To: hand design team
Subject: kick-off, five-finger robot hand, left

University and institute laboratories buy humanoid robots by public tender, and need a hand that picks up ordinary household objects. We will make 150 left hands a year.

All the drive must sit inside the hand. Each finger is commanded on its own; the thumb bends, and also swings across the palm. Fingers must close at least 80 degrees at the knuckle, and each thumb motion must cover 80 degrees. Unloaded, a finger closes in 0.7 s or less and the thumb swings across in 1 s.

Loads, each held for a few seconds:
- 10 N at every fingertip and 12 N at the thumb tip
- 8 N sideways on a fingertip
- 80 N pull along the hand, hooked over four fingers

The hand may be 230 mm long. The palm may be 90 mm wide, and 42 mm thick at the knuckles. The mass target is 480 g.

The arm ends in a hollow spigot, 43 mm in diameter and 7 mm long. It has four radial M3 holes, evenly spaced, 4.5 mm from its shoulder. Its opening will be cut to suit our connector, but 6 mm of wall must remain behind every screw. The arm supplies 7.4 V and 22 W continuously, and commands over RS-485, all through one XT30(2+2) plug.

The host's stop button cuts the supply. Staff must then be able to open the hand by pushing on the fingers.

The tenders ask that a laboratory technician can replace a damaged finger with a screwdriver and hex keys, without adhesive or a press. Use is indoors, dry and at room temperature.

We are a small precision machine shop. We have no injection tools or casting dies and will not get any for this number. Two people assemble at a bench with hand presses.

The designer's answer:

**What the tip forces ask of a knuckle**

The longest finger has its pad 86.5 mm from the knuckle. If one drive curls all three joints, the outer joints turn too, and the pad moves as if on a lever of about 128 mm when the finger is straight. So 10 N needs 10 × 0.128 = 1.28 N m at the knuckle.

The 80 N pull is 20 N a finger. Hooked at about 50 degrees it acts 45 mm below the knuckle and 7 mm below the middle joint: 20 × (45 + 7) = 1.04 N m. The fingertip load governs.

**Finding room for the finger drives**

A servo at each knuckle is the simplest drive. But the fingers stand 19 mm apart, and a servo strong enough has a case 21.5 mm long along its shaft. The servos therefore go into the palm.

Four in one layer, with shafts parallel to the knuckles, need about 29 mm each with their cranks and bearings, or 117 mm against 90. I use two layers either side of a 4.4 mm plate. Index and little finger servos lie toward the back with their cranks outward; middle and ring lie toward the palm with their cranks inward. The palm comes to 80 mm wide and 37 mm thick at the knuckles.

**Curling three joints with one drive**

Tendons pull one way only, and their return springs take torque from the grip. I use rigid links. A thin link crosses from the fixed knuckle bracket to the middle segment, and a shorter one from the first segment to the tip. At 90 degrees of knuckle bend the middle joint has followed by roughly 90 degrees and the end joint by 64. The links are 1.5 mm hard 301 stainless and run in the finger's middle plane, so they do not twist it.

**Crank, rod and servo**

A 6.6 mm crank pulls or pushes a 27 mm rod, pinned 8.4 mm from the knuckle. The ratio is 1.21 at least and about 1.4 on average. A worm would hold a grip without current, but nobody could push the fingers open after a stop. I specify a spur-geared bus servo:

- limit 1.2 N m, continuous 0.57 N m, 237 degrees/s
- at the middle knuckle: 1.2 × 1.21 × 0.92 = 1.34 N m, against 1.28 needed
- closing 90 degrees: 90 / (237 / 1.4) = 0.53 s

The rod's arm about the servo shrinks to 3.16 mm at the thumb's closed end, so the rod force reaches 1.2 / 0.00316 = 380 N. The servo's bearings are specified for 250 N. I make the head of the crank's retaining screw a ground journal, and run it in a bronze bush beyond the crank. Even with the servo's bearing right at its face, its share is then 380 × 3.85 / 6.65 = 220 N.

The crank is forked, so its pin is held on both sides of the rod. Cranks are 42CrMo4. Rods are phosphor bronze, so their eyes need no bushes.

**A thumb that carries its own servo**

Bending the thumb from the palm would mean a drive through the swing axis. Instead the sixth servo rides in a pod with the thumb, and only one lead crosses the joint.

Spread wide, the thumb's pad lies about 87 mm from the swing axis, so 12 N takes 1.05 N m. A crank of the fingers' kind would manage that for a few seconds, but hold only about 0.64 N m continuously. Spur gears of module 0.5, 18 on 36 teeth, give 2.23 N m at the limit and 1.06 continuously. A 90 degree swing takes 0.76 s.

The yoke turns on two plain bushes 30 mm apart. A stalled swing with a curled thumb may put about 640 N on the one at the wheel, an estimate still to be tested. A ball bearing of 4 mm bore and 9 mm outside diameter bears about 220 N, so bronze it is: 640 / (4.46 × 2.3) = 62 MPa, against about 120 MPa that handbooks allow a bronze bush standing still.

Bending asks less. Even if the tip turned as fast as the thumb, 12 × (50 + 15) mm = 0.78 N m, against 1.35.

**Chassis, covers and wrist**

Covers that carried the drives would split the bearing seats across a seam. One milled 6061 chassis carries the palm's five drives, and the palm's covers only close it. The exception is the thumb's bend, whose output bush sits in the pod's underside, located by two spigots. Each servo lies between two posts with 0.05 mm of play in all, so the posts take the rod's pull and the ear screws only hold the servo down.

The back cover and the palm shell are sintered PA12. Milled in 6061, the back cover would weigh 25 g; in nylon it weighs about 8 g. Its wall is 1.15 mm, because the palm shell's 1.6 mm would foul the outermost knuckle screws. The palm shell has ribs that rest on two servo cases when an object presses on it.

The wrist collar takes the 43 mm spigot. The connector sits off centre, with its outer side 13.4 mm from the axis. That leaves 21.5 − 13.4 = 8.1 mm of spigot, about 7 mm after clearance for the plug.

**Making 150 a year without hard tools**

Highly loaded brackets, segments, yoke and cradle are milled from 7075. Links and rods are laser-cut and their eyes reamed. Bushes and most pins are turned. Fingertips are sintered nylon. The ribbed nitrile pads are compression-moulded in three simple moulds, keyed on and bonded.

**Power, bus and the one moving lead**

22 W at 7.4 V is 3 A. Six servos moving at their 1 A limits would draw up to 6 A, so the control board measures the total and eases their torque limits when it stays above 3 A. The board lies under the back cover with a keyed socket for each servo. The thumb's flat lead has 25 mm free between a tie on the yoke and a tie on the chassis, and bends the easy way.

**Building and repairing**

Output bushes go into the chassis first. No press fit is over 5.3 mm in diameter, so hand presses do. Each finger drive is then set in and screwed down, and its finger, built on the bench, is screwed on and joined to the rod by its drive pin. The swing, board, palm shell and collar follow, then the thumb, its covers and the back cover.

To change a finger, the technician takes off the back cover, two knuckle screws and the drive pin. That pin is almost 15 mm long and withdraws toward the little finger, where the next finger stands 3 mm away. Fingers therefore come off in order from the little finger.

**Check against the brief**

- Drive inside the hand, each finger commanded on its own: met, with six servos for six motions. RS-485 comes in with the supply through the one XT30(2+2), to a transceiver on the control board: met.
- Length 205 mm of 230, palm 80 mm wide of 90, 37 mm thick of 42 at the knuckles: met.
- Mass 480 g: missed. I estimate 512 g, of which the servos are 148 g. Can the arm carry the 32 g too many, and the brakes named below?
- Knuckle travel 80 degrees: met. The little finger's pad meets the palm at 88; the others reach 90. Both thumb motions cover 90.
- Closing in 0.7 s and swinging in 1 s: met by calculation, at 0.53 and 0.76 s with the specified servo speed.
- 10 N at fingertips: 1.34 / 0.128 = 10.4 N, taking the least torque with the lever of the straight finger. To be tested, because it rests on the servo. Usual servos of this size give 0.4 to 0.6 N m, which would leave a third to a half of the force. A sample comes before anything else.
- 12 N at the thumb: enough torque in both motions; to be tested for the same reason.
- 80 N pull: to be tested on the same servo. It needs 1.04 N m, against 1.34 for a few seconds. The continuous 0.63 N m does not hold it.
- 8 N sideways: to be tested. It loads the two M2 knuckle screws, 6.8 mm apart, with about 117 N each, less what the bracket's step takes.
- Supply 22 W: to be tested. The controller holds the steady sum to 3 A, and all the tip loads together come close to it. A servo that holds still takes only the heat of its winding: 7.4 V / 1.4 A at stall is 5.3 Ω, so 5.3 W at 1 A. By the torques above that is up to 4 × 5.3 × (1.28 / 1.34)² + 5.3 × (0.78 / 1.35)² = 21 W. The losses of the drivers and the board come on top, so the true draw must be measured. Can the arm give a little more than 22 W for a few seconds?
- Spigot, screws and 6 mm of wall: met, with a 43 H8 socket 7.5 mm deep, four holes 4.5 mm from the shoulder and about 7 mm of wall.
- Opening by hand without power: to be tested on the servo's gearing together with the brake named here, since a push must overcome both. The price is that a grip relaxes when the supply is cut, and a glass or a knife may fall on someone. Keeping hold of an object after a stop is therefore missed. Before release each drive needs a small friction brake that runs free in closing and slips when the finger is pushed open; its slip torque and its place are still to be worked out, and it costs room and grams. The model lacks these brakes.
- Finger change with screwdriver and hex keys: met for the four fingers, which come complete on their brackets and need no press or adhesive, though an index finger means taking off all four. For the thumb it isn't shown: two cable ties hold its servo's lead, so ties that open by hand, or a way to leave the servo behind, must be worked out.
- Indoor, dry use: met. Nothing is sealed.

One more weak spot: a swing stalled at 2.23 N m with the thumb fully curled leaves the nylon thumb tip almost no margin. The control board must therefore hold the swing to its continuous 1.06 N m once the thumb is bent past 40 degrees; this limit isn't in the model yet. There the pad lies within 18 mm of the swing axis, so 12 N takes only 0.22 N m. Just short of 40 degrees the full torque still acts, and the tip's strength there must be worked out before release.

design.py (build123d, millimetres) builds the pieces and their assembly, and ends with product, the parts list, where each made piece names the folder of its shop programs. Its other words: bodies: what moves as one, the first standing still; joins: how the copies of a body hold; joints: a tree, each at 0 in the pose drawn; loops: pins that close a linkage; couples: gears, screws, belts and cables; cables: drawn only; order: each copy with the way it comes from, and how far; show: about six seconds of the product at work; stands: false if it is held, hung or bolted down; mounted: what a wall, door or bench holds; prop: only held or worked on; part_of: the larger machine; yearly: how many are made in a year; spec: the ratings, loads, sizes and flows of such a product; drives: what moves each axis; tools: tool points with their payload. Part 1 of 3:

FILE: design.py
"""Five-finger robot hand, left, with six bus servos inside."""
import cmath
import math
from functools import cache

from build123d import *


# The hand is laid out from the middle of its wrist face: x to the fingers, y out of the back, z to the thumb side.
# Points of the flat linkages are complex numbers x + iy.


def polar(radius, degrees):
    return cmath.rect(radius, math.radians(degrees))


WRIST_HEIGHT = 38.5

# ---- fits and threads
PIN, PIVOT = 2, 2.5                  # link pins, main pivots
PRESS = 0.02                         # a bush over its reamed hole
PIN_BORE, PIVOT_BORE = 2.05, 2.55    # eyes and bushes, as reamed
RUN = 0.04                           # a reamed bore over its ground journal; pressing closes a bush by 0.01, which leaves 0.03 to run in
SNUG = 0.02                          # a reamed seat over a journal that stands still in it
SLIP = 0.05                          # a locating hole over its dowel or spigot, and the end play of the swing
JOURNAL, AXLE = PIN_BORE - RUN, PIVOT_BORE - RUN  # as ground
LINK_PIN_D, CRANK_PIN_D = PIN + 0.015, PIVOT + 0.015  # as ground; they are pressed into 2 H7 and 2.5 H7
PIVOT_SEAT = PIVOT - 0.015           # takes a 2.5 m6 dowel as a press fit
PRINT_PLAY = 0.15                    # what a printed face stands back from the size of a machined one
NYLON_PRESS = 0.05                   # a hole in nylon is reamed or drilled so much smaller than one in metal
SIDE_PLAY, BUSH_PROUD, LEAD_IN, PIN_CHAMFER = 0.15, 0.1, 0.3, 0.2
CLEAR = {1.6: 1.8, 2: 2.2, 2.5: 2.7, 3: 3.4}
DRILL_POINT = 140
PITCH = {1.6: 0.35, 2: 0.4, 2.5: 0.45, 3: 0.5}

# ---- wrist collar: a 43 H8 socket takes the arm's spigot; four M3 screws go through its wall into the spigot
COLLAR_D, COLLAR_WAIST_D, COLLAR_L, COLLAR_EDGE = 49, 48.6, 11, 0.4
SOCKET_D, SOCKET_DEPTH, SOCKET_LEAD_IN = 43, 7.5, 0.5
RIM_D, RIM_BORE, RIM_L = 45, 42, 2   # the covers lap this rim
ARM_SCREW_X, ARM_HOLE_D = 4.5, 3.2
CUFF_HOLE_X, CUFF_HOLE_ANGLES, CUFF_HOLE_DEPTH = 8.8, (-32, 0, 27), 4
FOOT_SCREWS = [(y, z) for y in (-5, 5) for z in (-9, 9)]
FOOT_DOWEL, FOOT_DOWEL_END, SINK_D = 3, 17.5, 6.8
# XT30(2+2) socket, 15 A: potted in a slot of the collar's floor, with its back on the chassis; it leaves the spigot 7 mm of wall at the screws
INLET_Y, INLET_W, INLET_H, INLET_L, INLET_R = 10.7, 14, 5.4, 10, 1.5

# ---- palm: rows of x, palm y, back y, little side z, thumb side z, fullness of the back and of the palm
PALM_ROWS = [
    (1, -24.5, 24.5, -24.5, 24.5, 2, 2), (11, -24.3, 24.3, -24.3, 24.3, 2, 2), (21, -23.4, 24.2, -26.4, 26.6, 2.1, 2.3),
    (31, -22, 23.9, -30.5, 31, 2.2, 2.9), (41, -20.7, 23.3, -34, 35, 2.4, 3.6), (51, -19.7, 22.7, -36, 37.7, 2.7, 4.2),
    (61, -19, 22, -37.3, 39.4, 3, 4.6), (71, -18.5, 21.4, -38, 40.5, 3.3, 4.8), (81, -18, 20.9, -38.4, 41.1, 3.6, 4.8),
    (91, -17.5, 20.4, -38.5, 41.4, 3.9, 4.8), (101, -17, 20, -38.5, 41.5, 4.2, 4.8), (111, -16.5, 19.6, -38.5, 41.5, 4.4, 4.8),
]
PALM_WALL, BACK_WALL, SEAM_GAP = 1.6, 1.15, 0.1  # a thicker back would foul the outermost knuckle screws
PALM_MIDDLE_Z = 1.5
SEAM_Y = 11.5
SEAM_RISE = [(COLLAR_L - 1, 3), (16, 6), (23, SEAM_Y)]
SEAM_HUMP = [(23, SEAM_Y), (31, 16), (42, 17.5), (54, 15.5), (63, SEAM_Y)]
BACK_END_SIDE, BACK_END_MIDDLE = 104, 109
PALM_END = [(BACK_END_SIDE, SEAM_Y + 1), (100.5, 3.5), (96.5, -0.3), (90.5, -1.8)]
WINDOW_X, WINDOW_Y, WINDOW_Z = (17.5, 58.7), 0.1, -11.3
GROOVE_W, GROOVE_DEPTH = 0.7, 0.4
PALM_GROOVES, HEEL_GROOVES = (64, 71, 78, 85), (29, 36, 43, 50, 57, 64)
PALM_RIBS, PALM_RIB_T, PALM_RIB_GAP = (63, 71, 79), 2, 0.2  # they back the palm on the cases of two servos
LENS_X, LENS_D, LENS_NECK_D, LENS_SEAT_Y = 51, 14, 12, 21.7
LENS_NECK_L, LENS_RIM, LENS_DOME_D, LENS_DOME, GLUE_GAP = 1.5, 1, 10.4, 0.8, 0.05
# side screws: x, y, and z of the chassis post on the little side and on the thumb side
SIDE_SCREWS = [(20, 5, -20, 20), (83, 7.5, -33.6, 36.4)]
TAB_L, TAB_T, TAB_EAR, TAB_GAP, SHELL_SEAT = 6, 1.5, 2.5, 0.1, 1

# ---- bus servo 25 x 13 x 25.7 with two flat ears and a 25-tooth output
SERVO_L, SERVO_W, SERVO_H, SERVO_NOSE, SERVO_R, SERVO_EDGES = 25, 13, 21.5, 6.5, 2, (1, 0.5)
SERVO_TAIL = SERVO_NOSE - SERVO_L
EAR_L, EAR_W, EAR_T, EAR_HOLE, EAR_DROP, LEAD_DROP = 4.8, 5, 2, 2.6, 6, 19
EAR_SCREWS = (SERVO_TAIL - EAR_HOLE, SERVO_NOSE + EAR_HOLE)
SPLINE_D, SPLINE_ROOT_D, SPLINE_TEETH, SPLINE_TOP, SPLINE_PLAY, SHOULDER_H, OUTPUT_THREAD_END = 3.95, 3.45, 25, 4.2, 0.01, 0.3, -1.2
# A servo lies between two posts, which take the rod's pull both ways; its ears are screwed down on them, metal on metal
EAR_POST_W, SEAT_PLAY, SERVO_LIFT, SCREW_DEPTH = 6, 0.05, 0.1, 5.5
EAR_POST = (-EAR_DROP - EAR_POST_W / 2, -EAR_DROP + EAR_POST_W / 2)

# ---- drives; heights are from a servo's face
# The output screw holds a crank or pinion on the spline, and its head runs in a bush, so that the load lies between two bearings.
OUTPUT_TOP, OUTPUT_PILOT_D, CHEEK_Z, CHEEK_R = 5.3, 4, (5.6, 7.7), 3.8
OUTPUT_BUSH_D, OUTPUT_BORE, CHEEK_T = 5.3, 4.5, CHEEK_Z[1] - CHEEK_Z[0]
CRANK_R, CRANK_HUB_D, CRANK_NECK_D, CRANK_EYE_D, CRANK_SLOT, CRANK_PIN_L = 6.6, 6, 5, 5, 2.2, 5
ROD_Z, ROD_T, ROD_W, ROD_EYE = (SHOULDER_H + OUTPUT_TOP) / 2, 2, 2.9, (5.2, PIVOT_BORE)
ROD_LONG, ROD_THUMB = 27, 21.8
LINK_T, LINK_SLOT, LINK_W, LINK_EYE_D = 1.5, 1.8, 3, 4.6
MODULE, PRESSURE_ANGLE, BACKLASH, PINION_TEETH, WHEEL_TEETH = 0.5, 20, 0.02, 18, 36
GEAR_RATIO = WHEEL_TEETH / PINION_TEETH

# ---- chassis
PLATE_Y, DECK_Y = (0, 4.4), (-2.5, 2.5)
DECK_END, DECK_Z, DECK_STEP = 50, (-24, 28.5), (41, 9.5)  # the deck is as high as the plate beyond its end, and over the swing's wheel
DECK_WINDOW, DECK_UNDER_END = (26, 41, -9, 6), 55
FOOT_X, FOOT_Y, FOOT_Z = 16, 9, 16
SHELF_Y, SHELF_L = (5.5, 9.5), 7
LANE_W, CRANK_BAY, BAY_Y, SLIDE_IN = 3, 8.2, 3.2, 3  # a drive on the palm's side goes in beside its place, and slides into its bush
WHEEL_BAY_Y, WHEEL_BAY_Z, BAY_ROOM = 1.9, 12.2, 1.7
LUG_ROOM = 1.2                       # the plate ends short of the shelves, for the drive lugs of a closed finger
POST_L, POST_T, POST_TOP, POST_THREAD = 6, 7, 3, 5.3
LEAD_NOTCH, TIE_POST_Y, TIE_POST_Z = (30.3, 38.4, 17.2), 10.5, 25.1
BOARD_Y, BOARD_T, BOARD_BOSS_D = 5.5, 1.6, 5
BOARD_X, BOARD_Z = (24, 49.5), (-24, 23)
BOARD_NECK_X, BOARD_NECK_Z = (18, 53.5), (-12, 12)
BOARD_SCREWS = [(x, z) for x in (27.5, 46) for z in (-20.5, 19.5)]
# JST PH 2.0 sockets of the servo leads and the JST XH 2.5 socket of the supply (three pins a pole) and bus: x, z
SERVO_SOCKETS = {"index": (44, 5), "middle": (38, 5), "ring": (38, -5), "little": (44, -5), "thumb bend": (32, 5), "thumb swing": (32, -5)}
HOST_SOCKET = (25.5, 0)
PH_BODY, XH_BODY = (4.5, 7.9, 6, 8), (5.75, 22.4, 7, 9.8)  # depth, width, height, height with the plug in

# ---- fingers: knuckle x and z, size, servo layer (1 back, -1 palm), side of the crank, angle as drawn
KNUCKLE_Y = 4
FINGERS = {
    "index": (103, 30, "medium", 1, 1, 40.5), "middle": (105, 11, "long", -1, -1, 49),
    "ring": (103, -8, "medium", -1, 1, 51), "little": (99, -27, "short", 1, -1, 52),
}
FINGER_SIZES = {"long": (50, 22.5), "medium": (48, 21.5), "short": (43, 19.5)}
FINGER_RANGE = 90
SERVO_BACK = {1: 24.9, -1: 27.6}     # from the knuckle to the servo's output
DRIVE_PIN = polar(8.4, -55)          # on the first segment
DRIVE_LUG_R, DRIVE_LUG_Z = 3, (1.5, 7)  # two lugs hold the pin either side of the rod
LINK_ANCHOR, LINK_LUG = polar(6.5, 32), polar(6.5, -58)
TIP_ANCHOR, TIP_LUG = polar(4.6, 20), polar(6.4, -64)
LINK_BOW, THUMB_LINK_BOW = 0.4, 0.9
KNUCKLE_W, KNUCKLE_BACK, KNUCKLE_NOSE, KNUCKLE_FOOT_T = 11, 9.5, (10.5, 10), 4
KNUCKLE_SCREW_Z, KNUCKLE_SLIT_X, KNUCKLE_PIN_L = 3.4, -7.4, 16
STOP_ANGLE, LEDGE_Y, LEDGE_X = 2, -4.1, (3, 9)  # a finger that is pushed back lands its drive lugs on this flat under the bracket
KNUCKLE_UNDER = [(-4.6, 1.5, 2.1), (-3.6, -1.85, 2)]  # the rod passes under the bracket
TONGUE_W, TONGUE_R, LUG_R = 7, 3.3, 2.4
KNUCKLE_BUSH_D, JOINT_BUSH_D = 4, 3.2
FIRST_BORE_D, FIRST_BORE_Y, FIRST_BORE_SHORT = 9, -0.9, 8.5
FIRST_WINDOW, FIRST_BACK_WINDOW, FIRST_SLOT, FIRST_END = 14.5, 23, 11, 6.5
NOTCH_R, NOTCH_ANGLE = 1.8, 10
MIDDLE_SLOT, MIDDLE_SLOT_R, MIDDLE_END, MIDDLE_SLIT_Y = 8, 2.2, 3.4, 3.8
TIP_SHOULDER, BLIND_Z = 3.8, 6
# Axle screws go in from the little finger's side. The head is drawn tight on its seat in that cheek, and the ground end lies snug in the other.
# Head diameter and height, thread and where it ends, journal and where it ends, relief diameter and length
JOINT_SCREW, JOINT_SEAT = (3.5, 0.9, 2.5, 2.95, JOURNAL, 12.1, 1.8, 0.9), (3.6, 6.6)  # the counterbore's diameter and floor
DRIVE_SCREW, DRIVE_SEAT_D, DRIVE_THREAD = (4.4, 1.3, 3, 3.9, AXLE, 13.5, 2.3, 0.9), 4.6, 4.7
THREAD_GAP = 0.4                     # between their thread and their journal
LINK_PIN_L, ANCHOR_PIN_L = 6.6, 10.6
SEGMENT_SCREW_BACK, SEGMENT_SCREW_Y, SEGMENT_SCREW_SEAT, SEGMENT_HEAD_D = 15.5, 2.6, 5.6, 3.5
THUMB_TONGUE_W, THUMB_LUG = 8, polar(7, -58)
# tips: rows of x as a share of the length, pad y, nail y, half width
FINGER_TIP_ROWS = [(0.02, -7, 6.3, 6.9), (0.3, -7.5, 6.5, 7.1), (0.56, -7.1, 6.3, 6.8), (0.76, -5.6, 6, 6.1), (0.89, -3.6, 5.7, 5.1), (0.97, -1.1, 5.1, 3.5), (1, 1.2, 3.8, 1.5)]
THUMB_TIP_ROWS = [(0.02, -10, 4.4, 8.1), (0.3, -11, 4.6, 8.3), (0.56, -10.4, 4.4, 7.9), (0.76, -8.8, 4.1, 7), (0.89, -6.4, 3.9, 5.8), (0.97, -3.4, 3.4, 4.1), (1, -0.6, 2.2, 1.9)]
# rows, length, start of the pad, slope of its bed, width of the tongue, bush, lug
TIPS = {
    "finger": (FINGER_TIP_ROWS, 27.5, (7.2, 1.2), 4, TONGUE_W, JOINT_BUSH_D, TIP_LUG),
    "little": (FINGER_TIP_ROWS, 26, (7.2, 1.2), 4, TONGUE_W, JOINT_BUSH_D, TIP_LUG),
    "thumb": (THUMB_TIP_ROWS, 28.5, (8.6, -1.6), 4, THUMB_TONGUE_W, KNUCKLE_BUSH_D, THUMB_LUG),
}
RIB_PITCH, RIB_GROOVE, RIB_DEPTH, RIB_SPAN, RIB_MARGIN = 1, 0.4, 0.3, 0.86, 2.2  # the ribs span this share of the tip's width, and end short of the bed
PAD_HEEL_R = 3.5
PAD_KEY = (4.5, 8, 4, 2.5)           # start, length, width, height

# ---- thumb. Its own frames have x along it, y out of its back and z to the little finger's side.
SWING_Y, SWING_Z = -8, 18
# the swing's pinion, seen along its axis: out of the palm, and toward the little finger's side
SWING_OUTPUT, SWING_SERVO_X = polar(MODULE * (PINION_TEETH + WHEEL_TEETH) / 2, 96), 43.5
# The bearing pin alone centres the wheel. A dowel at this radius keys it: pressed into the yoke, with room in the wheel for the scatter of the two holes' distance
WHEEL_W, WHEEL_PIN, WHEEL_PIN_BORE = 4.5, 6, PIN_BORE
SWING_ANGLE, SWING_RANGE = 8, (-30, 60)      # from square to the palm
THUMB_PIVOT, POD_TILT = complex(68, 46.5), 22
BEND_ANGLE, BEND_RANGE = 3, (-40, 50)        # from the pod's axis: from spread wide to just short of the palm
THUMB_TIP_ANGLE = 14
THUMB_L = 35
THUMB_ROWS = [(-8, -8, 7.8, 10, 3), (4, -8.6, 8, 9.9, 2.9), (16, -8.9, 7.5, 9.2, 2.5), (28, -9.2, 6.4, 8.6, 2.4), (40, -9.4, 5, 8.3, 2.4)]
THUMB_NOTCH, THUMB_NOTCH_W, THUMB_SLOT, THUMB_BOSS_D, THUMB_PIVOT_L = 11.5, 13.6, 11.5, 6.4, 16
THUMB_PIN_END = THUMB_PIVOT_L / 2 + 0.6
THUMB_SCREWS, THUMB_SCREW_SEAT = [(18.5, 4.9), (15.5, -6), (21, -6.4)], (4.6, 4.4, 4.2)
THUMB_CHANNEL = [(9, 4.7), (26, 1.2), (26, -6.2), (17, -3.8), (9, -3.2)]
THUMB_ANCHOR, THUMB_DRIVE_PIN = polar(5.2, 33), polar(8.5, -86)  # the rod's end lies open under the thumb's root
DRIVE_BOSS_D, DRIVE_BOSS_Z = 5, 1.2          # a thumb that is pushed back lands this boss on a ledge of its root
PIVOT_SEAT_Z = 6.6
DRIVE_SLOT_W, DRIVE_SLOT_DEPTH = 0.5, 0.7
BEND_SERVO, BEND_SERVO_Z, DRIVE_FACE_Z = complex(-20.5, -13.6), 9.2, 10.3
# pod: rows of x, back y, z of the top at the back and at the inner edge, z of the underside
POD_ROWS = [(-61, -5.5, -6.5, -9, 13), (-50, -0.8, -10, -13, 16.5), (-39, 2.8, -13.2, -15.2, 18.4), (-28, 5.6, -14.6, -15.4, 18.8), (-17, 7.8, -14.8, -15.3, 18.8), (-7.5, 9.3, -14.6, -15.2, 18.6)]
POD_WALL, POD_SPLIT_Z, POD_INNER_Y, POD_CORNER_R, POD_EDGE_R = 1.2, 5.7, -30, 7, 2
POD_EDGE = [(-38, 6), (-57, -11), (-38, -23.3), (-22, -19.3), (-6, -10.6)]
POD_CHIN = [(-18, -10), (-18, -16.8), (-10, -16.8, 6), (-6, -13), (-6, -10)]  # the underside reaches further toward the palm
POD_UNDER_EDGE = [(-39, 6), (-50, -10), (-24, -21.6)]  # it clears the swing's servo
POD_OPENING_Y, POD_OPENING_Z, POD_VENT = (-8.3, 7.9), 10.4, (-39.5, -2.5, 0.5)
POD_SCREWS, POD_SCREW_SEAT, POD_HEAD_D = [(-18, -0.5), (-47, -8)], (6.5, 9), 4.2
POD_FLOOR_Z, POD_INNER_R = 15.4, 1.9
POD_SPIGOT, POD_BUSH_DEPTH, POD_ROD_Y = (4, 1.5), 2.9, -2.2  # two spigots locate the underside, which carries the bend's output bush
ROOT_Y, ROOT_NOSE, ROOT_SLIT_X = 7.6, 6, -5
ROOT_UNDER, ROOT_LEDGE = -3.1, 9
YOKE_W, YOKE_HUB_D, YOKE_BRIDGE_Y, YOKE_LUG_Y = 6, 8, (10, 13), 18.5
YOKE_X = (18.5, 21.6, 40.6, 43.9)    # the faces of its two legs
# Behind the lead's recess the bridge is thicker, from this x on and out to this y and z; a web runs down from it to the rear hub
YOKE_BACKING, YOKE_WEB_ANGLE = (24, 14, -7.5), 30
TRUNNION_X, TRUNNION_W = (YOKE_X[1] + BUSH_PROUD + SLIP, 26.35), 6.5  # on the chassis
SWING_BORE, SWING_BUSH_D = 3.5, 5
# Shoulder screws: head diameter and height, journal diameter and length, thread and its length, relief diameter and length.
# A trunnion screw's head and the trunnion's face hold the swing bush between them, and so the thumb both ways along its axis; a second one carries the thumb's rod
PIVOT_SCREW = (3.6, 1.4, AXLE, PIVOT_SEAT_Z + THUMB_TONGUE_W / 2 + SIDE_PLAY, 2, 3.6, 1.45, 1)
TRUNNION_SCREW = (5, 1.3, SWING_BORE - RUN, YOKE_X[1] - YOKE_X[0] + 2 * (BUSH_PROUD + SLIP), 2.5, 4.6, 1.9, 1)
OUTPUT_SCREW = (OUTPUT_BORE - RUN, 2.9, OUTPUT_PILOT_D - SNUG, 0.8, 2, 4.6, 1.45, 1)
# Push rods: the corners of the hook that passes the crank's hub, and the far eye with its bore
ROD_SHAPES = {ROD_LONG: ([(5.5, -1.1), (11, 0.15)], ROD_EYE), ROD_THUMB: ([(5.8, 1.3)], (6.2, SWING_BORE))}
# The flat lead of the thumb's bend is tied to a finger on the yoke and to a post on the chassis. It passes the swing's axis, and bends the easy way
LEAD_D, LEAD_W, LEAD_R, LEAD_X, LEAD_RECESS_W = 1.2, 3.6, 3.8, 35, 4.8
LEAD_BOW = [(-7.1, 17.8, 4), (0.2, 21.4, 35)]  # y, z and slope of its free length
TIE_W, TIE_T, TIE_HEAD, TIE_NECK, TIE_GROOVE, TIE_BEAD = 1.8, 0.7, (2.8, 2.2), 1.6, (2, 0.6), 0.7
TIE_R, TIE_Y = 8.3, 8.7              # from the swing's axis on the yoke, and on the chassis
POD_BOSS_Z, POD_THREAD = (-KNUCKLE_W / 2, -YOKE_W / 2), 5.5
LAP_SCREWS, LAP_SCREW_Y, LAP_PIN_PROUD = (23.5, 29.5), 15.5, 1.7
# The cradle's lap carries the whole thumb. It lies in a rebate of the yoke's lug, so that lap and lug are equally strong
LAP_Z, LAP_END_Y, LAP_ROOM = 1, YOKE_BRIDGE_Y[1] - 0.2, 0.3
LAP_PIN = complex(sum(LAP_SCREWS) / 2, LAP_SCREW_Y)
BLOCK_X, BLOCK_L, BLOCK_BOSS_R, BLOCK_SCREW_Z, BLOCK_FOOT_T = SWING_SERVO_X + CHEEK_Z[0], 4.7, 5.8, (-1.8, 26), 3
BEARING_PIN_D, BEARING_PIN_END, BEARING_PIN_L = OUTPUT_BORE - RUN, 3, 4.5  # it runs in an output bush, and floats endways

# ---- the tumbler that the hand holds
TUMBLER_AT, TUMBLER_TURN, TUMBLER_LIFT = (103.3, -34.1, -28), 0, 130
TUMBLER_H, TUMBLER_BAND, TUMBLER_TOP_D, TUMBLER_WAIST_D, TUMBLER_FOOT_D, TUMBLER_FLUTES = 89, 18, 50, 47, 27, 9

MIN_Z = (Align.CENTER, Align.CENTER, Align.MIN)
MAX_Z = (Align.CENTER, Align.CENTER, Align.MAX)
FAR = 60


# =========================================================================== geometry helpers
def xy(point):
    return point.real, point.imag


def heading(point):
    return math.degrees(cmath.phase(point))


def meet(a, reach_a, b, reach_b, side):
    """The joint of two bars that hang on a and b; side 1 is left of the line from a to b."""
    span = abs(b - a)
    along = (span**2 + reach_a**2 - reach_b**2) / (2 * span)
    return a + (b - a) / span * complex(along, side * math.sqrt(reach_a**2 - along**2))


def flat(point, degrees=0, z=0):
    return Pos(point.real, point.imag, z) * Rot(0, 0, degrees)


def oval(x, y0, y1, z0, z1, back, palm):
    """A section across x. Fullness 2 is an ellipse, 5 nearly a rectangle."""
    points = []
    for step in range(32):
        way = polar(1, 180 + step * 360 / 32)
        n = back if way.real > 0 else palm
        way /= (abs(way.real) ** n + abs(way.imag) ** n) ** (1 / n)
        points.append(Vector(x, (y0 + y1 + (y1 - y0) * way.real) / 2, (z0 + z1 + (z1 - z0) * way.imag) / 2))
    return Face(Wire([Edge.make_spline(points, periodic=True, parameters=list(range(33)))]))


def limb(rows):
    """A smooth limb through rows of x, y0, y1, half width and fullness."""
    with BuildPart() as body:
        loft([oval(x, y0, y1, -half, half, n, n) for x, y0, y1, half, n in rows])
    return body.part


def outline(*corners):
    """A face through corners (x, y) or (x, y, radius)."""
    with BuildSketch() as shape:
        with BuildLine():
            Polyline([c[:2] for c in corners], close=True)
        make_face()
        for x, y, radius in (c for c in corners if len(c) == 3):
            fillet(shape.vertices().sort_by_distance((x, y, 0))[0], radius)
    face = shape.sketch.face()
    return face if face.normal_at().Z > 0 else -face


def slab(x0, x1, y0, y1, z0, z1):
    (x0, x1), (y0, y1), (z0, z1) = sorted((x0, x1)), sorted((y0, y1)), sorted((z0, z1))
    return Solid.make_box(x1 - x0, y1 - y0, z1 - z0, Plane((x0, y0, z0)))


def rod(diameter, start, end):
    way = Vector(end) - Vector(start)
    return Solid.make_cylinder(diameter / 2, way.length, Plane(start, z_dir=way))


def cross_hole(point, diameter, z0=-FAR, z1=FAR):
    return rod(diameter, (*xy(point), z0), (*xy(point), z1))


def bush_seat(diameter, width):
    """A hole through the origin, along z, with a lead-in at both faces."""
    radius, half = diameter / 2, width / 2
    side = outline((0, -half), (radius + LEAD_IN, -half), (radius, LEAD_IN - half), (radius, half - LEAD_IN), (radius + LEAD_IN, half), (0, half))
    return Solid.revolve(Plane.XZ * side, 360, Axis.Z)


def lead_in(point, diameter, z):
    """The chamfer at the mouth of a hole that opens toward -z."""
    return flat(point, 0, z - 1) * Solid.make_cone(diameter / 2 + LEAD_IN + 1, diameter / 2 - LEAD_IN, 2 * LEAD_IN + 1)


def output_seat(depth):
    """The seat of an output bush, from its chamfered mouth at z = 0."""
    radius = OUTPUT_BUSH_D / 2
    return Solid.revolve(Plane.XZ * outline((0, -2), (radius + LEAD_IN + 2, -2), (radius, LEAD_IN), (radius, depth), (0, depth)), 360, Axis.Z)


def lever(hub_d, eye, eye_d):
    """A hub at the origin and an eye, with the web between them."""
    lean = math.degrees(math.acos((hub_d - eye_d) / 2 / abs(eye)))
    left, right = polar(1, heading(eye) + lean), polar(1, heading(eye) - lean)
    with BuildSketch() as shape:
        Circle(hub_d / 2)
        with Locations(xy(eye)):
            Circle(eye_d / 2)
        add(outline(xy(left * hub_d / 2), xy(right * hub_d / 2), xy(eye + right * eye_d / 2), xy(eye + left * eye_d / 2)))
    return shape.sketch


def level(y):
    """The plane at height y, with x and z as its axes; it faces the palm."""
    return Plane.XZ.offset(-y)


def spline_outline(play=0.0):
    return [xy(polar((SPLINE_ROOT_D if k % 2 else SPLINE_D) / 2 + play, k * 180 / SPLINE_TEETH)) for k in range(2 * SPLINE_TEETH)]


def gear_outline(teeth):
    """Involute teeth with round roots; one is centred on x."""
    pitch, step = MODULE * teeth / 2, 360 / teeth
    base = pitch * math.cos(math.radians(PRESSURE_ANGLE))
    radii = (max(base, pitch - MODULE), pitch, pitch + MODULE)
    involutes = [math.tan(math.acos(base / radius)) - math.acos(base / radius) for radius in radii]
    halves = [math.degrees((math.pi * MODULE / 2 - BACKLASH) / 2 / pitch + involutes[1] - involute) for involute in involutes]
    foot = (pitch - MODULE, halves[0])
    with BuildSketch() as gear:
        with BuildLine():
            for middle in (k * step for k in range(teeth)):
                flanks = [[xy(polar(radius, middle + side * half)) for radius, half in zip(radii, halves)] for side in (-1, 1)]
                for side, flank in zip((-1, 1), flanks):
                    ThreePointArc(*flank)
                    if base > foot[0]:
                        Line(flank[0], xy(polar(foot[0], middle + side * foot[1])))
                RadiusArc(flanks[0][-1], flanks[1][-1], -radii[-1])
                ThreePointArc(xy(polar(foot[0], middle + foot[1])), xy(polar(pitch - 1.25 * MODULE, middle + step / 2)), xy(polar(foot[0], middle + step - foot[1])))
        make_face()
    return gear.sketch


# =========================================================================== linkages
def coupled(anchor, pivot, rest_length, lug):
    """A crossed link from a fixed anchor turns the next segment: gives that segment's direction and the link's."""
    end = meet(anchor, rest_length, pivot, abs(lug), -1)
    return heading((end - pivot) / lug), heading(end - anchor)


def link_length(size):
    return round(abs(FINGER_SIZES[size][0] + LINK_LUG - LINK_ANCHOR), 1)


def tip_link_length(size):
    return round(abs(FINGER_SIZES[size][1] + TIP_LUG - TIP_ANCHOR), 1)


THUMB_LINK_L = round(abs(polar(1, -BEND_ANGLE) * (THUMB_L + THUMB_LUG * polar(1, -THUMB_TIP_ANGLE)) - THUMB_ANCHOR), 1)


def servo_y(layer):
    return PLATE_Y[layer > 0] + layer * (SERVO_LIFT + SERVO_W / 2)


def finger_servo(name):
    x, z, _, layer, side, _ = FINGERS[name]
    return Pos(x - SERVO_BACK[layer], servo_y(layer), z - side * ROD_Z) * Rot(90 - 90 * side, 0, 0)


def finger_seat(name):
    """A servo's seat: its frame, and the side of it, along its y, from which its screws go in."""
    _, _, _, layer, side, _ = FINGERS[name]
    return finger_servo(name), layer * side


def finger_frames(name, angle=None):
    """Where each moving part of a finger stands in the hand, at a knuckle angle."""
    x, z, size, layer, side, drawn = FINGERS[name]
    first_l, middle_l = FINGER_SIZES[size]
    first = -(drawn if angle is None else angle)
    knuckle = Pos(x, KNUCKLE_Y, z)
    joint = polar(first_l, first)
    middle, link = coupled(LINK_ANCHOR, joint, link_length(size), LINK_LUG)
    anchor, end_joint = joint + TIP_ANCHOR * polar(1, first), joint + polar(middle_l, middle)
    tip, tip_link = coupled(anchor, end_joint, tip_link_length(size), TIP_LUG)
    output, drive = complex(-SERVO_BACK[layer], servo_y(layer) - KNUCKLE_Y), DRIVE_PIN * polar(1, first)
    crank_pin = meet(output, CRANK_R, drive, ROD_LONG, -layer)
    return {
        "knuckle": knuckle, "first": knuckle * Rot(0, 0, first), "middle": knuckle * flat(joint, middle), "tip": knuckle * flat(end_joint, tip),
        "link": knuckle * flat(LINK_ANCHOR, link), "tip link": knuckle * flat(anchor, tip_link),
        "crank": finger_servo(name) * Rot(0, 0, side * heading(crank_pin - output)),
        "rod": knuckle * flat(crank_pin, heading(drive - crank_pin)) * Rot(90 - 90 * layer, 0, 0),
    }


ALONG_YOKE = Location(Plane.YZ)
SWING_PLANE = Pos(0, SWING_Y, SWING_Z) * Rot(180, 0, 0) * ALONG_YOKE
SWING_SERVO = SWING_PLANE * flat(SWING_OUTPUT, -90, SWING_SERVO_X)
POD_IN_YOKE = flat(THUMB_PIVOT, POD_TILT)
BEND_SERVO_AT = flat(BEND_SERVO, 0, BEND_SERVO_Z)
SWING_SEAT, BEND_SEAT = (SWING_SERVO, 1), (BEND_SERVO_AT, -1)


def in_pod(x, y):
    """A point of the yoke, seen from the pod."""
    return (complex(x, y) - THUMB_PIVOT) / polar(1, POD_TILT)


def thumb_frames(swing=SWING_ANGLE, bend=BEND_ANGLE):
    yoke = Pos(0, SWING_Y, SWING_Z) * Rot(180 - swing, 0, 0)
    pod = yoke * POD_IN_YOKE
    joint, drive = polar(THUMB_L, -bend), THUMB_DRIVE_PIN * polar(1, -bend)
    tip, link = coupled(THUMB_ANCHOR, joint, THUMB_LINK_L, THUMB_LUG)
    crank_pin = meet(BEND_SERVO, CRANK_R, drive, ROD_THUMB, 1)
    mesh = heading(SWING_OUTPUT)
    return {
        "yoke": yoke, "pod": pod, "first": pod * Rot(0, 0, -bend), "tip": pod * flat(joint, tip), "link": pod * flat(THUMB_ANCHOR, link),
        "crank": pod * BEND_SERVO_AT * Rot(0, 0, heading(crank_pin - BEND_SERVO)),
        "rod": pod * flat(crank_pin, heading(drive - crank_pin), BEND_SERVO_Z + ROD_Z),
        "pinion": SWING_PLANE * flat(SWING_OUTPUT, mesh + 180 + 180 / PINION_TEETH + GEAR_RATIO * (mesh + swing), SWING_SERVO_X),
    }


# =========================================================================== wrist and palm
def make_wrist_collar():
    radius, waist = COLLAR_D / 2, COLLAR_WAIST_D / 2
    with BuildPart() as collar:
        with BuildSketch():
            with BuildLine():
                Polyline(
                    (COLLAR_L, waist), (COLLAR_L, RIM_D / 2), (COLLAR_L + RIM_L - COLLAR_EDGE, RIM_D / 2), (COLLAR_L + RIM_L, RIM_D / 2 - COLLAR_EDGE),
                    (COLLAR_L + RIM_L, RIM_BORE / 2), (COLLAR_L, RIM_BORE / 2), (COLLAR_L, 0), (SOCKET_DEPTH, 0), (SOCKET_DEPTH, SOCKET_D / 2),
                    (SOCKET_LEAD_IN, SOCKET_D / 2), (0, SOCKET_D / 2 + SOCKET_LEAD_IN), (0, radius - COLLAR_EDGE), (COLLAR_EDGE, radius), (COLLAR_L, waist))
            make_face()
        revolve(axis=Axis.X)
        add(rod(FOOT_DOWEL + SLIP, (0, 0, 0), (FAR, 0, 0)), mode=Mode.SUBTRACT)
        with BuildSketch(Plane.YZ):
            with Locations((INLET_Y, 0)):
                RectangleRounded(INLET_H + 2 * GLUE_GAP, INLET_W + 2 * GLUE_GAP, INLET_R + GLUE_GAP)
        extrude(amount=COLLAR_L, mode=Mode.SUBTRACT)
        with Locations(Plane((SOCKET_DEPTH, 0, 0), x_dir=(0, 1, 0), z_dir=(-1, 0, 0))):
            with Locations(*FOOT_SCREWS):
                CounterSinkHole(CLEAR[3] / 2, SINK_D / 2, COLLAR_L - SOCKET_DEPTH + 0.5, 90)
        for x, size, depth, angle in collar_holes():
            mouth = Plane((x, *xy(polar(collar_radius(x), angle))), z_dir=(0, *xy(polar(1, angle))))
            with Locations(mouth):
                CounterSinkHole(size / 2, size / 2 + LEAD_IN, depth, 90)
    return collar.part


def collar_radius(x):
    return (COLLAR_D + (COLLAR_WAIST_D - COLLAR_D) * x / COLLAR_L) / 2


def collar_holes():
    """Radial holes, plain for the arm's screws and tapped for a cuff: x, diameter, depth, angle from the back toward the thumb side."""
    arm = [(ARM_SCREW_X, ARM_HOLE_D, (COLLAR_D - SOCKET_D) / 2 + 0.5, angle) for angle in range(0, 360, 90)]
    return arm + [(CUFF_HOLE_X, 1.6, CUFF_HOLE_DEPTH, 180 - angle) for angle in CUFF_HOLE_ANGLES]


@cache
def palm_skin(inset=0.0):
    with BuildPart() as skin:
        loft([oval(x, y0 + inset, y1 - inset, z0 + inset, z1 - inset, *full) for x, y0, y1, z0, z1, *full in PALM_ROWS])
    return skin.part


@cache
def below_seam(lift=0.0):
    """All that lies on the palm's side of the seam between the two covers."""
    with BuildPart() as room:
        for side, hump in ((1, SEAM_HUMP), (-1, [SEAM_HUMP[0], SEAM_HUMP[-1]])):
            with BuildSketch():
                with BuildLine(Pos(0, lift)):
                    Spline(SEAM_RISE)
                    Spline(hump)
                    Polyline(hump[-1], (2 * FAR, SEAM_Y), (2 * FAR, -FAR), (SEAM_RISE[0][0], -FAR), SEAM_RISE[0])
                make_face()
            extrude(amount=FAR, dir=(0, 0, side))
    return room.part


def side_screws():
    """x, y, the z of the post's face, and the side."""
    return [(x, y, z, side) for x, y, *faces in SIDE_SCREWS for z, side in zip(faces, (-1, 1))]


def side_screw_seat(z, side):
    return z + side * (TAB_T + 2 * TAB_GAP + SHELL_SEAT)


def make_back_cover():
    with BuildPart() as room:
        add(palm_skin(BACK_WALL))
        add(rod(LENS_D + 3, (LENS_X, LENS_SEAT_Y - 1, 0), (LENS_X, FAR, 0)), mode=Mode.SUBTRACT)
        add([slab(x - TAB_L / 2, x + TAB_L / 2, -FAR, FAR, z + side * TAB_GAP, side * FAR) for x, _, z, side in side_screws()], mode=Mode.SUBTRACT)
    with BuildPart() as cover:
        add(palm_skin())
        add(room.part, mode=Mode.SUBTRACT)
        add(below_seam(SEAM_GAP), mode=Mode.SUBTRACT)
        with BuildSketch(level(FAR)):
            with BuildLine():
                left, right = PALM_MIDDLE_Z - 42, PALM_MIDDLE_Z + 42
                ThreePointArc((BACK_END_SIDE - 0.5, left), (BACK_END_MIDDLE, PALM_MIDDLE_Z), (BACK_END_SIDE - 0.5, right))
                Polyline((BACK_END_SIDE - 0.5, right), (COLLAR_L, right), (COLLAR_L, left), (BACK_END_SIDE - 0.5, left))
            make_face()
        extrude(amount=2 * FAR, mode=Mode.INTERSECT)
        for x, y, z, side in side_screws():  # tabs
            add(slab(x - TAB_L / 2, x + TAB_L / 2, y - TAB_EAR, SEAM_Y + 0.5, z + side * TAB_GAP, z + side * (TAB_GAP + TAB_T)))
            add(cross_hole(complex(x, y), CLEAR[1.6] + 0.1, z, z + side * 2), mode=Mode.SUBTRACT)
        add(rod(LENS_NECK_D + 2 * PRINT_PLAY, (LENS_X, 0, 0), (LENS_X, FAR, 0)), mode=Mode.SUBTRACT)
        add(rod(LENS_D + 2 * PRINT_PLAY, (LENS_X, LENS_SEAT_Y, 0), (LENS_X, FAR, 0)), mode=Mode.SUBTRACT)
    return cover.part


def make_palm_shell():
    with BuildPart() as grooves:
        with BuildSketch(level(-12)):
            for x in PALM_GROOVES:
                SlotArc(Edge.make_three_point_arc((x, 40), (x + 7, 4), (x + 9, -38)), GROOVE_W)
            for x in HEEL_GROOVES:
                SlotArc(Edge.make_three_point_arc((x, WINDOW_Z - 1.5), (x + 0.3, -24), (x, -38)), GROOVE_W)
        extrude(amount=20)
        add(palm_skin(GROOVE_DEPTH), mode=Mode.SUBTRACT)
    with BuildPart() as window:
        x0, x1 = WINDOW_X
        extrude(Plane.XY.offset(WINDOW_Z - 1) * outline((x0, -FAR), (x1, -FAR), (x1, WINDOW_Y, 1), (x0 + 11, WINDOW_Y, 20), (x0, WINDOW_Y - 3, 2)), FAR)
        extrude(level(FAR) * outline((x0 - 1, FAR), (x0 - 1, 12), (x0 + 2, 3, 10), (x0 + 11, WINDOW_Z, 4), (x1 + 1, WINDOW_Z), (x1 + 1, FAR)), 3 * FAR, mode=Mode.INTERSECT)
    with BuildPart() as room:
        add(palm_skin(PALM_WALL))
        top = servo_y(-1) - SERVO_W / 2 - PALM_RIB_GAP
        add([slab(x - PALM_RIB_T / 2, x + PALM_RIB_T / 2, -FAR, top, -FAR, FAR) for x in PALM_RIBS], mode=Mode.SUBTRACT)
    with BuildPart() as shell:
        add(palm_skin())
        add(room.part, mode=Mode.SUBTRACT)
        for x, y, z, side in side_screws():  # bosses
            add(cross_hole(complex(x, y), 5, z + side * (TAB_T + 2 * TAB_GAP), z + side * 10) & palm_skin(PALM_WALL / 2))
        add(below_seam(-PRINT_PLAY), mode=Mode.INTERSECT)
        with BuildSketch():
            with BuildLine():
                Spline(PALM_END[:3])
                end_x, end_y = PALM_END[3]
                FilletPolyline(PALM_END[2], (end_x, end_y), (end_x, -FAR), radius=4)
                Polyline((end_x, -FAR), (COLLAR_L + PRINT_PLAY, -FAR), (COLLAR_L + PRINT_PLAY, FAR), (PALM_END[0][0], FAR), PALM_END[0])
            make_face()
        extrude(amount=FAR, both=True, mode=Mode.INTERSECT)
        add(window.part, mode=Mode.SUBTRACT)
        add(grooves.part, mode=Mode.SUBTRACT)
        for x, y, z, side in side_screws():
            add(slab(x - TAB_L / 2 - 1, x + TAB_L / 2 + 1, y - 3, FAR, z, z + side * (TAB_T + 2 * TAB_GAP)), mode=Mode.SUBTRACT)
            add(cross_hole(complex(x, y), CLEAR[1.6] + 0.1, z, side * FAR), mode=Mode.SUBTRACT)
            add(cross_hole(complex(x, y), 3.4, side_screw_seat(z, side), side * FAR), mode=Mode.SUBTRACT)
    return shell.part


def make_lamp_lens():
    radius, neck, top = LENS_D / 2 - GLUE_GAP, LENS_NECK_D / 2 - GLUE_GAP, LENS_RIM + LENS_DOME
    with BuildPart() as lens:
        with BuildSketch(Plane.XZ):
            with BuildLine():
                Polyline((0, top), (0, -LENS_NECK_L), (neck - LEAD_IN, -LENS_NECK_L), (neck, LEAD_IN - LENS_NECK_L), (neck, 0), (radius, 0), (radius, LENS_RIM), (LENS_DOME_D / 2, LENS_RIM))
                TangentArc((0, top), (LENS_DOME_D / 2, LENS_RIM), tangent=(1, 0))
            make_face()
        revolve(axis=Axis.Z)
    return lens.part


def servo_screws(servo, way):
    """The two screws of a seat, each with its head's seat at the origin."""
    return [servo * Pos(x, way * EAR_T / 2, -EAR_DROP) * Rot(-90 * way, 0, 0) for x in EAR_SCREWS]


def seat_posts(servo, way, spans=(EAR_POST, EAR_POST)):
    """The posts at a servo's tail and nose; spans are their ends along its shaft."""
    heights = (-way * EAR_T / 2, -way * (SERVO_W / 2 + SERVO_LIFT))
    return [servo * slab(end + out * SEAT_PLAY / 2, end + out * EAR_L, *heights, *span) for end, out, span in zip((SERVO_TAIL, SERVO_NOSE), (-1, 1), spans)]


def knuckle_screws(name):
    x, z = FINGERS[name][:2]
    return [Pos(x - KNUCKLE_BACK - SHELF_L / 2, SHELF_Y[1] + KNUCKLE_FOOT_T, z + side * KNUCKLE_SCREW_Z) * Rot(-90, 0, 0) for side in (-1, 1)]


BLOCK_SCREWS = [(BLOCK_X + BLOCK_L / 2, z) for z in BLOCK_SCREW_Z]


def chassis_holes():
    """The M2 holes: x, z, and y of the mouth and of the end. The deck's go through."""
    holes = [(x, z, PLATE_Y[1], DECK_Y[0]) for x, z in BLOCK_SCREWS] + [(x, z, BOARD_Y, DECK_Y[0]) for x, z in BOARD_SCREWS]
    for seat, layer in [(SWING_SEAT, -1)] + [(finger_seat(name), row[3]) for name, row in FINGERS.items()]:
        post = [screw * Pos(0, 0, -EAR_T) for screw in servo_screws(*seat)]
        holes += [(x, z, y, y - layer * SCREW_DEPTH) for x, y, z in (top.position for top in post)]
    return holes + [(s.position.X, s.position.Z, SHELF_Y[1], SHELF_Y[1] - SCREW_DEPTH) for name in FINGERS for s in knuckle_screws(name)]


def finger_bush(name):
    """The middle of a finger's output bush; its flared end lies toward -z, on the side from which its seat is reamed."""
    return finger_servo(name) * Pos(0, 0, sum(CHEEK_Z) / 2) * Rot(90 + 90 * FINGERS[name][3], 0, 0)


def pocket(x0, x1, z0, z1, y0, y1, radius=1.6):
    """What an end mill takes out between two heights."""
    (x0, x1), (z0, z1) = sorted((x0, x1)), sorted((z0, z1))
    return Solid.extrude(level(y0) * outline(*[(x, z, radius) for x, z in ((x0, z0), (x1, z0), (x1, z1), (x0, z1))]), (0, y1 - y0, 0))


def chassis_plan():
    edge = {name: x - KNUCKLE_BACK - LUG_ROOM for name, (x, *_) in FINGERS.items()}
    rail_low, rail_high = (z + side * (CHEEK_Z[1] - ROD_Z) for _, z, _, _, side, _ in (FINGERS["little"], FINGERS["index"]))
    (rear, _, rear_low, rear_high), (front, _, front_low, front_high) = SIDE_SCREWS
    (low, high), (notch_start, notch_end, notch_z), post = DECK_Z, LEAD_NOTCH, LEAD_X - LEAD_W / 2
    return outline(
        (COLLAR_L, -FOOT_Z), (FOOT_X - 1.5, -FOOT_Z, 1.5), (rear - POST_L / 2, rear_low, 1), (rear + POST_L / 2 + 1, rear_low, 2), (27, low, 2), (55, low, 3), (62, rail_low, 3),
        (front - 2, rail_low, 1.5), (front - 2, front_low), (edge["little"], front_low), (edge["little"], -19, 2), (edge["ring"], -18.5, 1), (edge["ring"], 2, 2), (edge["middle"], 4, 1),
        (edge["middle"], 18, 1), (edge["index"], 21.5, 2), (edge["index"], front_high), (front - 2, front_high), (front - 2, rail_high, 1.4), (66, rail_high, 3), (60, high, 3),
        (post, high, 1), (post, TIE_POST_Z), (notch_end, TIE_POST_Z, 1.5), (notch_end, notch_z, 1.5), (notch_start, notch_z, 1.5), (notch_start, BOARD_Z[1], 1.5),
        (25, BOARD_Z[1], 1), (rear + POST_L / 2 + 1, rear_high, 2), (rear - POST_L / 2, rear_high, 1), (FOOT_X - 1.5, FOOT_Z, 1.5), (COLLAR_L, FOOT_Z))

def make_chassis():
    plan, front = chassis_plan(), {name: x - KNUCKLE_BACK for name, (x, *_) in FINGERS.items()}
    post_x, post_y, post_low, post_high = SIDE_SCREWS[0]
    nose_z, tail_z = ((SWING_SERVO * Pos(x, 0, 0)).position.Z for x in (SERVO_NOSE + SEAT_PLAY / 2, SERVO_TAIL - SEAT_PLAY / 2))
    with BuildPart() as chassis:
        extrude(level(PLATE_Y[1]) * plan, PLATE_Y[1] - DECK_Y[0])
        within = extrude(level(FAR) * plan, 2 * FAR, mode=Mode.PRIVATE)
        step_x, step_z = DECK_STEP
        extrude(level(FAR) * outline((0, -FAR), (DECK_END, -FAR), (DECK_END, step_z, 2), (step_x, step_z, 2), (step_x, FAR), (0, FAR)), FAR - DECK_Y[1], mode=Mode.SUBTRACT)
        add(slab(DECK_UNDER_END, 2 * FAR, PLATE_Y[0], -FAR, -FAR, FAR), mode=Mode.SUBTRACT)
        # the swing's bay: its servo lies between two ribs, and the nose's rib carries the trunnion of the yoke
        add(pocket(SWING_SERVO_X - SERVO_H - BAY_ROOM, BLOCK_X, tail_z, nose_z, PLATE_Y[0], -FAR, 1.5), mode=Mode.SUBTRACT)
        add([slab(SWING_SERVO_X, BLOCK_X, PLATE_Y[0], -FAR, 0, FAR), pocket(SWING_SERVO_X, BLOCK_X, WHEEL_BAY_Z, FAR, WHEEL_BAY_Y, -FAR)], mode=Mode.SUBTRACT)
        ribs = [(FOOT_X - 1 - SWING_SERVO_X, DECK_UNDER_END - SWING_SERVO_X), (TRUNNION_X[0] - SWING_SERVO_X, EAR_POST[1])]
        add([rib & within for rib in seat_posts(*SWING_SEAT, ribs)])
        add(slab(*TRUNNION_X, DECK_Y[0], SWING_Y - TRUNNION_W / 2, SWING_Z - TRUNNION_W / 2, SWING_Z + TRUNNION_W / 2))
        # foot, side posts, bosses of the board, and the post of the cable tie
        extrude(level(FOOT_Y) * outline((COLLAR_L, -FOOT_Z), (FOOT_X, -FOOT_Z), (FOOT_X, FOOT_Z), (COLLAR_L, FOOT_Z)), 2 * FOOT_Y)
        add(slab(0, FOOT_X, DECK_Y[0], -FAR, SWING_Z - TRUNNION_W / 2, FAR), mode=Mode.SUBTRACT)
        for z, side in ((post_low, -1), (post_high, 1)):
            add(slab(FOOT_X - 1, post_x + POST_L / 2, 0, post_y + POST_TOP, z, z - side * POST_T) & within)
        for x, z in BOARD_SCREWS:
            web = slab(x, post_x if x < sum(BOARD_X) / 2 else DECK_END + 1, DECK_Y[1], BOARD_Y, z - BOARD_BOSS_D / 2, z + BOARD_BOSS_D / 2) & within
            add([rod(BOARD_BOSS_D, (x, DECK_Y[1], z), (x, BOARD_Y, z)), web])
        groove_w, groove_depth = TIE_GROOVE
        add(slab(LEAD_X - LEAD_W / 2, LEAD_X + LEAD_W / 2, 0, TIE_POST_Y, TIE_POST_Z, TIE_POST_Z + TIE_NECK + groove_depth))
        add(slab(LEAD_X - LEAD_W, LEAD_X + LEAD_W, TIE_Y - groove_w / 2, TIE_Y + groove_w / 2, TIE_POST_Z + TIE_NECK, FAR), mode=Mode.SUBTRACT)
        add(pocket(*DECK_WINDOW, -FAR, FAR), mode=Mode.SUBTRACT)
        # a bar along the front edge, with a shelf for each knuckle
        little_post = FINGERS["little"][1] + ROD_Z - EAR_POST[0]
        add([slab(front[name] - SHELF_L, 2 * FAR, PLATE_Y[1], SHELF_Y[1], -FAR, end) & within for name, end in (("ring", FAR), ("little", little_post))])
        add([slab(front[name] - SHELF_L, front[name], PLATE_Y[1], SHELF_Y[1], z - KNUCKLE_W / 2, z + KNUCKLE_W / 2) for name, (_, z, *_) in FINGERS.items()])
        # each finger's drive: posts, the cheek of its output bush, the crank's bay and the rod's lane
        for name, (x, z, _, layer, side, _) in FINGERS.items():
            output, face = x - SERVO_BACK[layer], z - side * ROD_Z
            near, far = (face + side * height for height in CHEEK_Z)
            add([*seat_posts(*finger_seat(name)), slab(output - CHEEK_R, output + CHEEK_R, PLATE_Y[layer > 0], servo_y(layer) + layer * CHEEK_R, near, far)])
            if layer > 0:
                add(slab(output, front[name] - SHELF_L, PLATE_Y[1], SHELF_Y[1], near, side * FAR) & within)
                add(pocket(output - CRANK_BAY, output + CRANK_BAY, face, near, -FAR, PLATE_Y[1]), mode=Mode.SUBTRACT)
                add(slab(output, 2 * FAR, -FAR, FAR, z - LANE_W / 2, z + LANE_W / 2), mode=Mode.SUBTRACT)
            else:
                add(pocket(output - CRANK_BAY, output + CRANK_BAY, face - side * SLIDE_IN, near, -FAR, BAY_Y), mode=Mode.SUBTRACT)
                add(slab(output, 2 * FAR, PLATE_Y[0], BAY_Y, z + side * LANE_W / 2, z - side * (LANE_W / 2 + SLIDE_IN)), mode=Mode.SUBTRACT)
            add(finger_bush(name) * Pos(0, 0, -CHEEK_T / 2) * output_seat(CHEEK_T), mode=Mode.SUBTRACT)
        add([rod(2, (x, end, z), (x, mouth, z)) for x, z, mouth, end in chassis_holes()], mode=Mode.SUBTRACT)
        add(rod(TRUNNION_SCREW[4], (TRUNNION_X[0], SWING_Y, SWING_Z), (TRUNNION_X[1], SWING_Y, SWING_Z)), mode=Mode.SUBTRACT)
        add([rod(3, (0, y, z), (FOOT_X + 0.01, y, z)) for y, z in FOOT_SCREWS], mode=Mode.SUBTRACT)
        add(rod(FOOT_DOWEL - PRESS, (0, 0, 0), (FOOT_DOWEL_END, 0, 0)), mode=Mode.SUBTRACT)
        add([cross_hole(complex(x, y), 1.6, z, z - side * POST_THREAD) for x, y, z, side in side_screws()], mode=Mode.SUBTRACT)
    return chassis.part


# =========================================================================== drive parts
def output_bore():
    """The spline, and the seat that centres the output screw."""
    return [Solid.extrude(outline(*spline_outline(SPLINE_PLAY)), (0, 0, OUTPUT_TOP)), cross_hole(0j, OUTPUT_PILOT_D, SPLINE_TOP + 0.1, FAR)]


def make_crank():
    """Forked: its pin is held on both sides of the rod."""
    with BuildPart() as crank:
        extrude(Plane.XY.offset(SHOULDER_H) * lever(CRANK_HUB_D, complex(CRANK_R), CRANK_EYE_D), OUTPUT_TOP - SHOULDER_H)
        with BuildSketch(Plane.XY.offset(ROD_Z)):
            Circle(FAR)
            Circle(CRANK_NECK_D / 2, mode=Mode.SUBTRACT)
        extrude(amount=CRANK_SLOT / 2, both=True, mode=Mode.SUBTRACT)
        add([*output_bore(), cross_hole(complex(CRANK_R), PIVOT)], mode=Mode.SUBTRACT)
    return crank.part


def make_swing_pinion():
    with BuildPart() as pinion:
        extrude(Plane.XY.offset(SHOULDER_H) * gear_outline(PINION_TEETH), OUTPUT_TOP - SHOULDER_H)
        add(output_bore(), mode=Mode.SUBTRACT)
    return pinion.part


def make_swing_wheel():
    with BuildPart() as wheel:
        extrude(gear_outline(WHEEL_TEETH), WHEEL_W)
        add([cross_hole(0j, BEARING_PIN_END), cross_hole(complex(WHEEL_PIN), WHEEL_PIN_BORE)], mode=Mode.SUBTRACT)
    return wheel.part


def make_bar(path, width, thickness, eyes):
    """A flat link along a path; eyes are the outside diameter and the bore at each end."""
    ends = list(zip((path @ 0, path @ 1), eyes))
    with BuildPart() as bar:
        with BuildSketch() as blank:
            SlotArc(path, width)
            for end, (eye_d, _) in ends:
                with Locations(end):
                    Circle(eye_d / 2)
            on_eyes = [v for v in blank.vertices() if any(abs((Vector(v) - end).length - eye_d / 2) < 1e-4 for end, (eye_d, _) in ends)]
            fillet([v for v in on_eyes if path.distance_to(v) < width / 2 + 1e-3], 1.5)
            for end, (_, bore) in ends:
                with Locations(end):
                    Circle(bore / 2, mode=Mode.SUBTRACT)
        extrude(amount=thickness / 2, both=True)
    return bar.part


def make_link(length, bow=LINK_BOW):
    return make_bar(Edge.make_three_point_arc((0, 0), (length / 2, bow), (length, 0)), LINK_W, LINK_T, [(LINK_EYE_D, PIN_BORE)] * 2)


def make_push_rod(length):
    """Bronze, so that its eyes are their own bushes."""
    corners, far_eye = ROD_SHAPES[length]
    with BuildLine() as path:
        FilletPolyline((0, 0), *corners, (length, 0), radius=5)
    return make_bar(path.wire(), ROD_W, ROD_T, [ROD_EYE, far_eye])


def make_bush(outer, bore, width):
    """Its ends stand proud as thrust faces, and its flared end stops in the seat's chamfer."""
    radius, inner, half, flare = (outer + PRESS) / 2, bore / 2, width / 2 + BUSH_PROUD, outer / 2 + LEAD_IN
    side = outline(
        (inner, -half), (flare, -half), (flare, -width / 2), (radius, flare - radius - width / 2), (radius, half - PIN_CHAMFER), (radius - PIN_CHAMFER, half), (inner, half))
    with BuildPart() as bush:
        revolve(Plane.XZ * side, Axis.Z)
    return bush.part


def make_link_pin(length):
    return make_dowel(LINK_PIN_D, length)


def slot_floor(head_h):
    return max(head_h - DRIVE_SLOT_DEPTH, head_h / 2)


def driver_slot(head_h):
    return slab(-FAR, FAR, -DRIVE_SLOT_W / 2, DRIVE_SLOT_W / 2, slot_floor(head_h), FAR)


def make_axle_screw(head_d, head_h, thread, thread_end, journal, length, relief_d, relief_l):
    with BuildPart() as screw:
        Cylinder(head_d / 2, head_h, align=MIN_Z)
        Cylinder(relief_d / 2, thread_end + THREAD_GAP, align=MAX_Z)
        add([cross_hole(0j, thread, -thread_end, -relief_l), cross_hole(0j, journal, -length, -thread_end - THREAD_GAP)])
        chamfer(screw.edges().sort_by(Axis.Z)[0], PIN_CHAMFER)
        chamfer(screw.edges().sort_by(Axis.Z)[-1], PIN_CHAMFER)
        add(driver_slot(head_h), mode=Mode.SUBTRACT)
    return screw.part


# =========================================================================== fingers
def make_knuckle_bracket():
    nose_x, nose_y = KNUCKLE_NOSE
    foot = SHELF_Y[1] - KNUCKLE_Y
    heel, under = -KNUCKLE_BACK - SHELF_L, SHELF_Y[0] - KNUCKLE_Y
    ledge_root, ledge_tip = (xy(complex(x, LEDGE_Y) * polar(1, STOP_ANGLE)) for x in LEDGE_X)
    with BuildPart() as bracket:
        side = outline(
            (heel, foot), (-KNUCKLE_BACK, foot), (-KNUCKLE_BACK, under), *KNUCKLE_UNDER, ledge_root, (*ledge_tip, 1), (nose_x, 1.5, 3), (nose_x, nose_y, 4.5),
            (-KNUCKLE_BACK + 1.5, nose_y, 1), (-KNUCKLE_BACK, foot + KNUCKLE_FOOT_T, 2), (heel, foot + KNUCKLE_FOOT_T))
        extrude(side, KNUCKLE_W / 2, both=True)
        add(slab(KNUCKLE_SLIT_X, FAR, -FAR, FAR, -LINK_SLOT / 2, LINK_SLOT / 2), mode=Mode.SUBTRACT)
        add([bush_seat(KNUCKLE_BUSH_D, KNUCKLE_W), cross_hole(LINK_ANCHOR, PIN), lead_in(LINK_ANCHOR, PIN, -KNUCKLE_W / 2)], mode=Mode.SUBTRACT)
        x = -KNUCKLE_BACK - SHELF_L / 2
        add([rod(CLEAR[2], (x, 0, z), (x, FAR, z)) for z in (-KNUCKLE_SCREW_Z, KNUCKLE_SCREW_Z)], mode=Mode.SUBTRACT)
    return bracket.part


def fork_slot(start, width, radius=None, way=1):
    """A slot with a round end at start, open toward +x or -x; seen from the back."""
    radius = radius or width / 2 - 0.05
    return outline((start, -width / 2, radius), (start + way * FAR, -width / 2), (start + way * FAR, width / 2), (start, width / 2, radius))
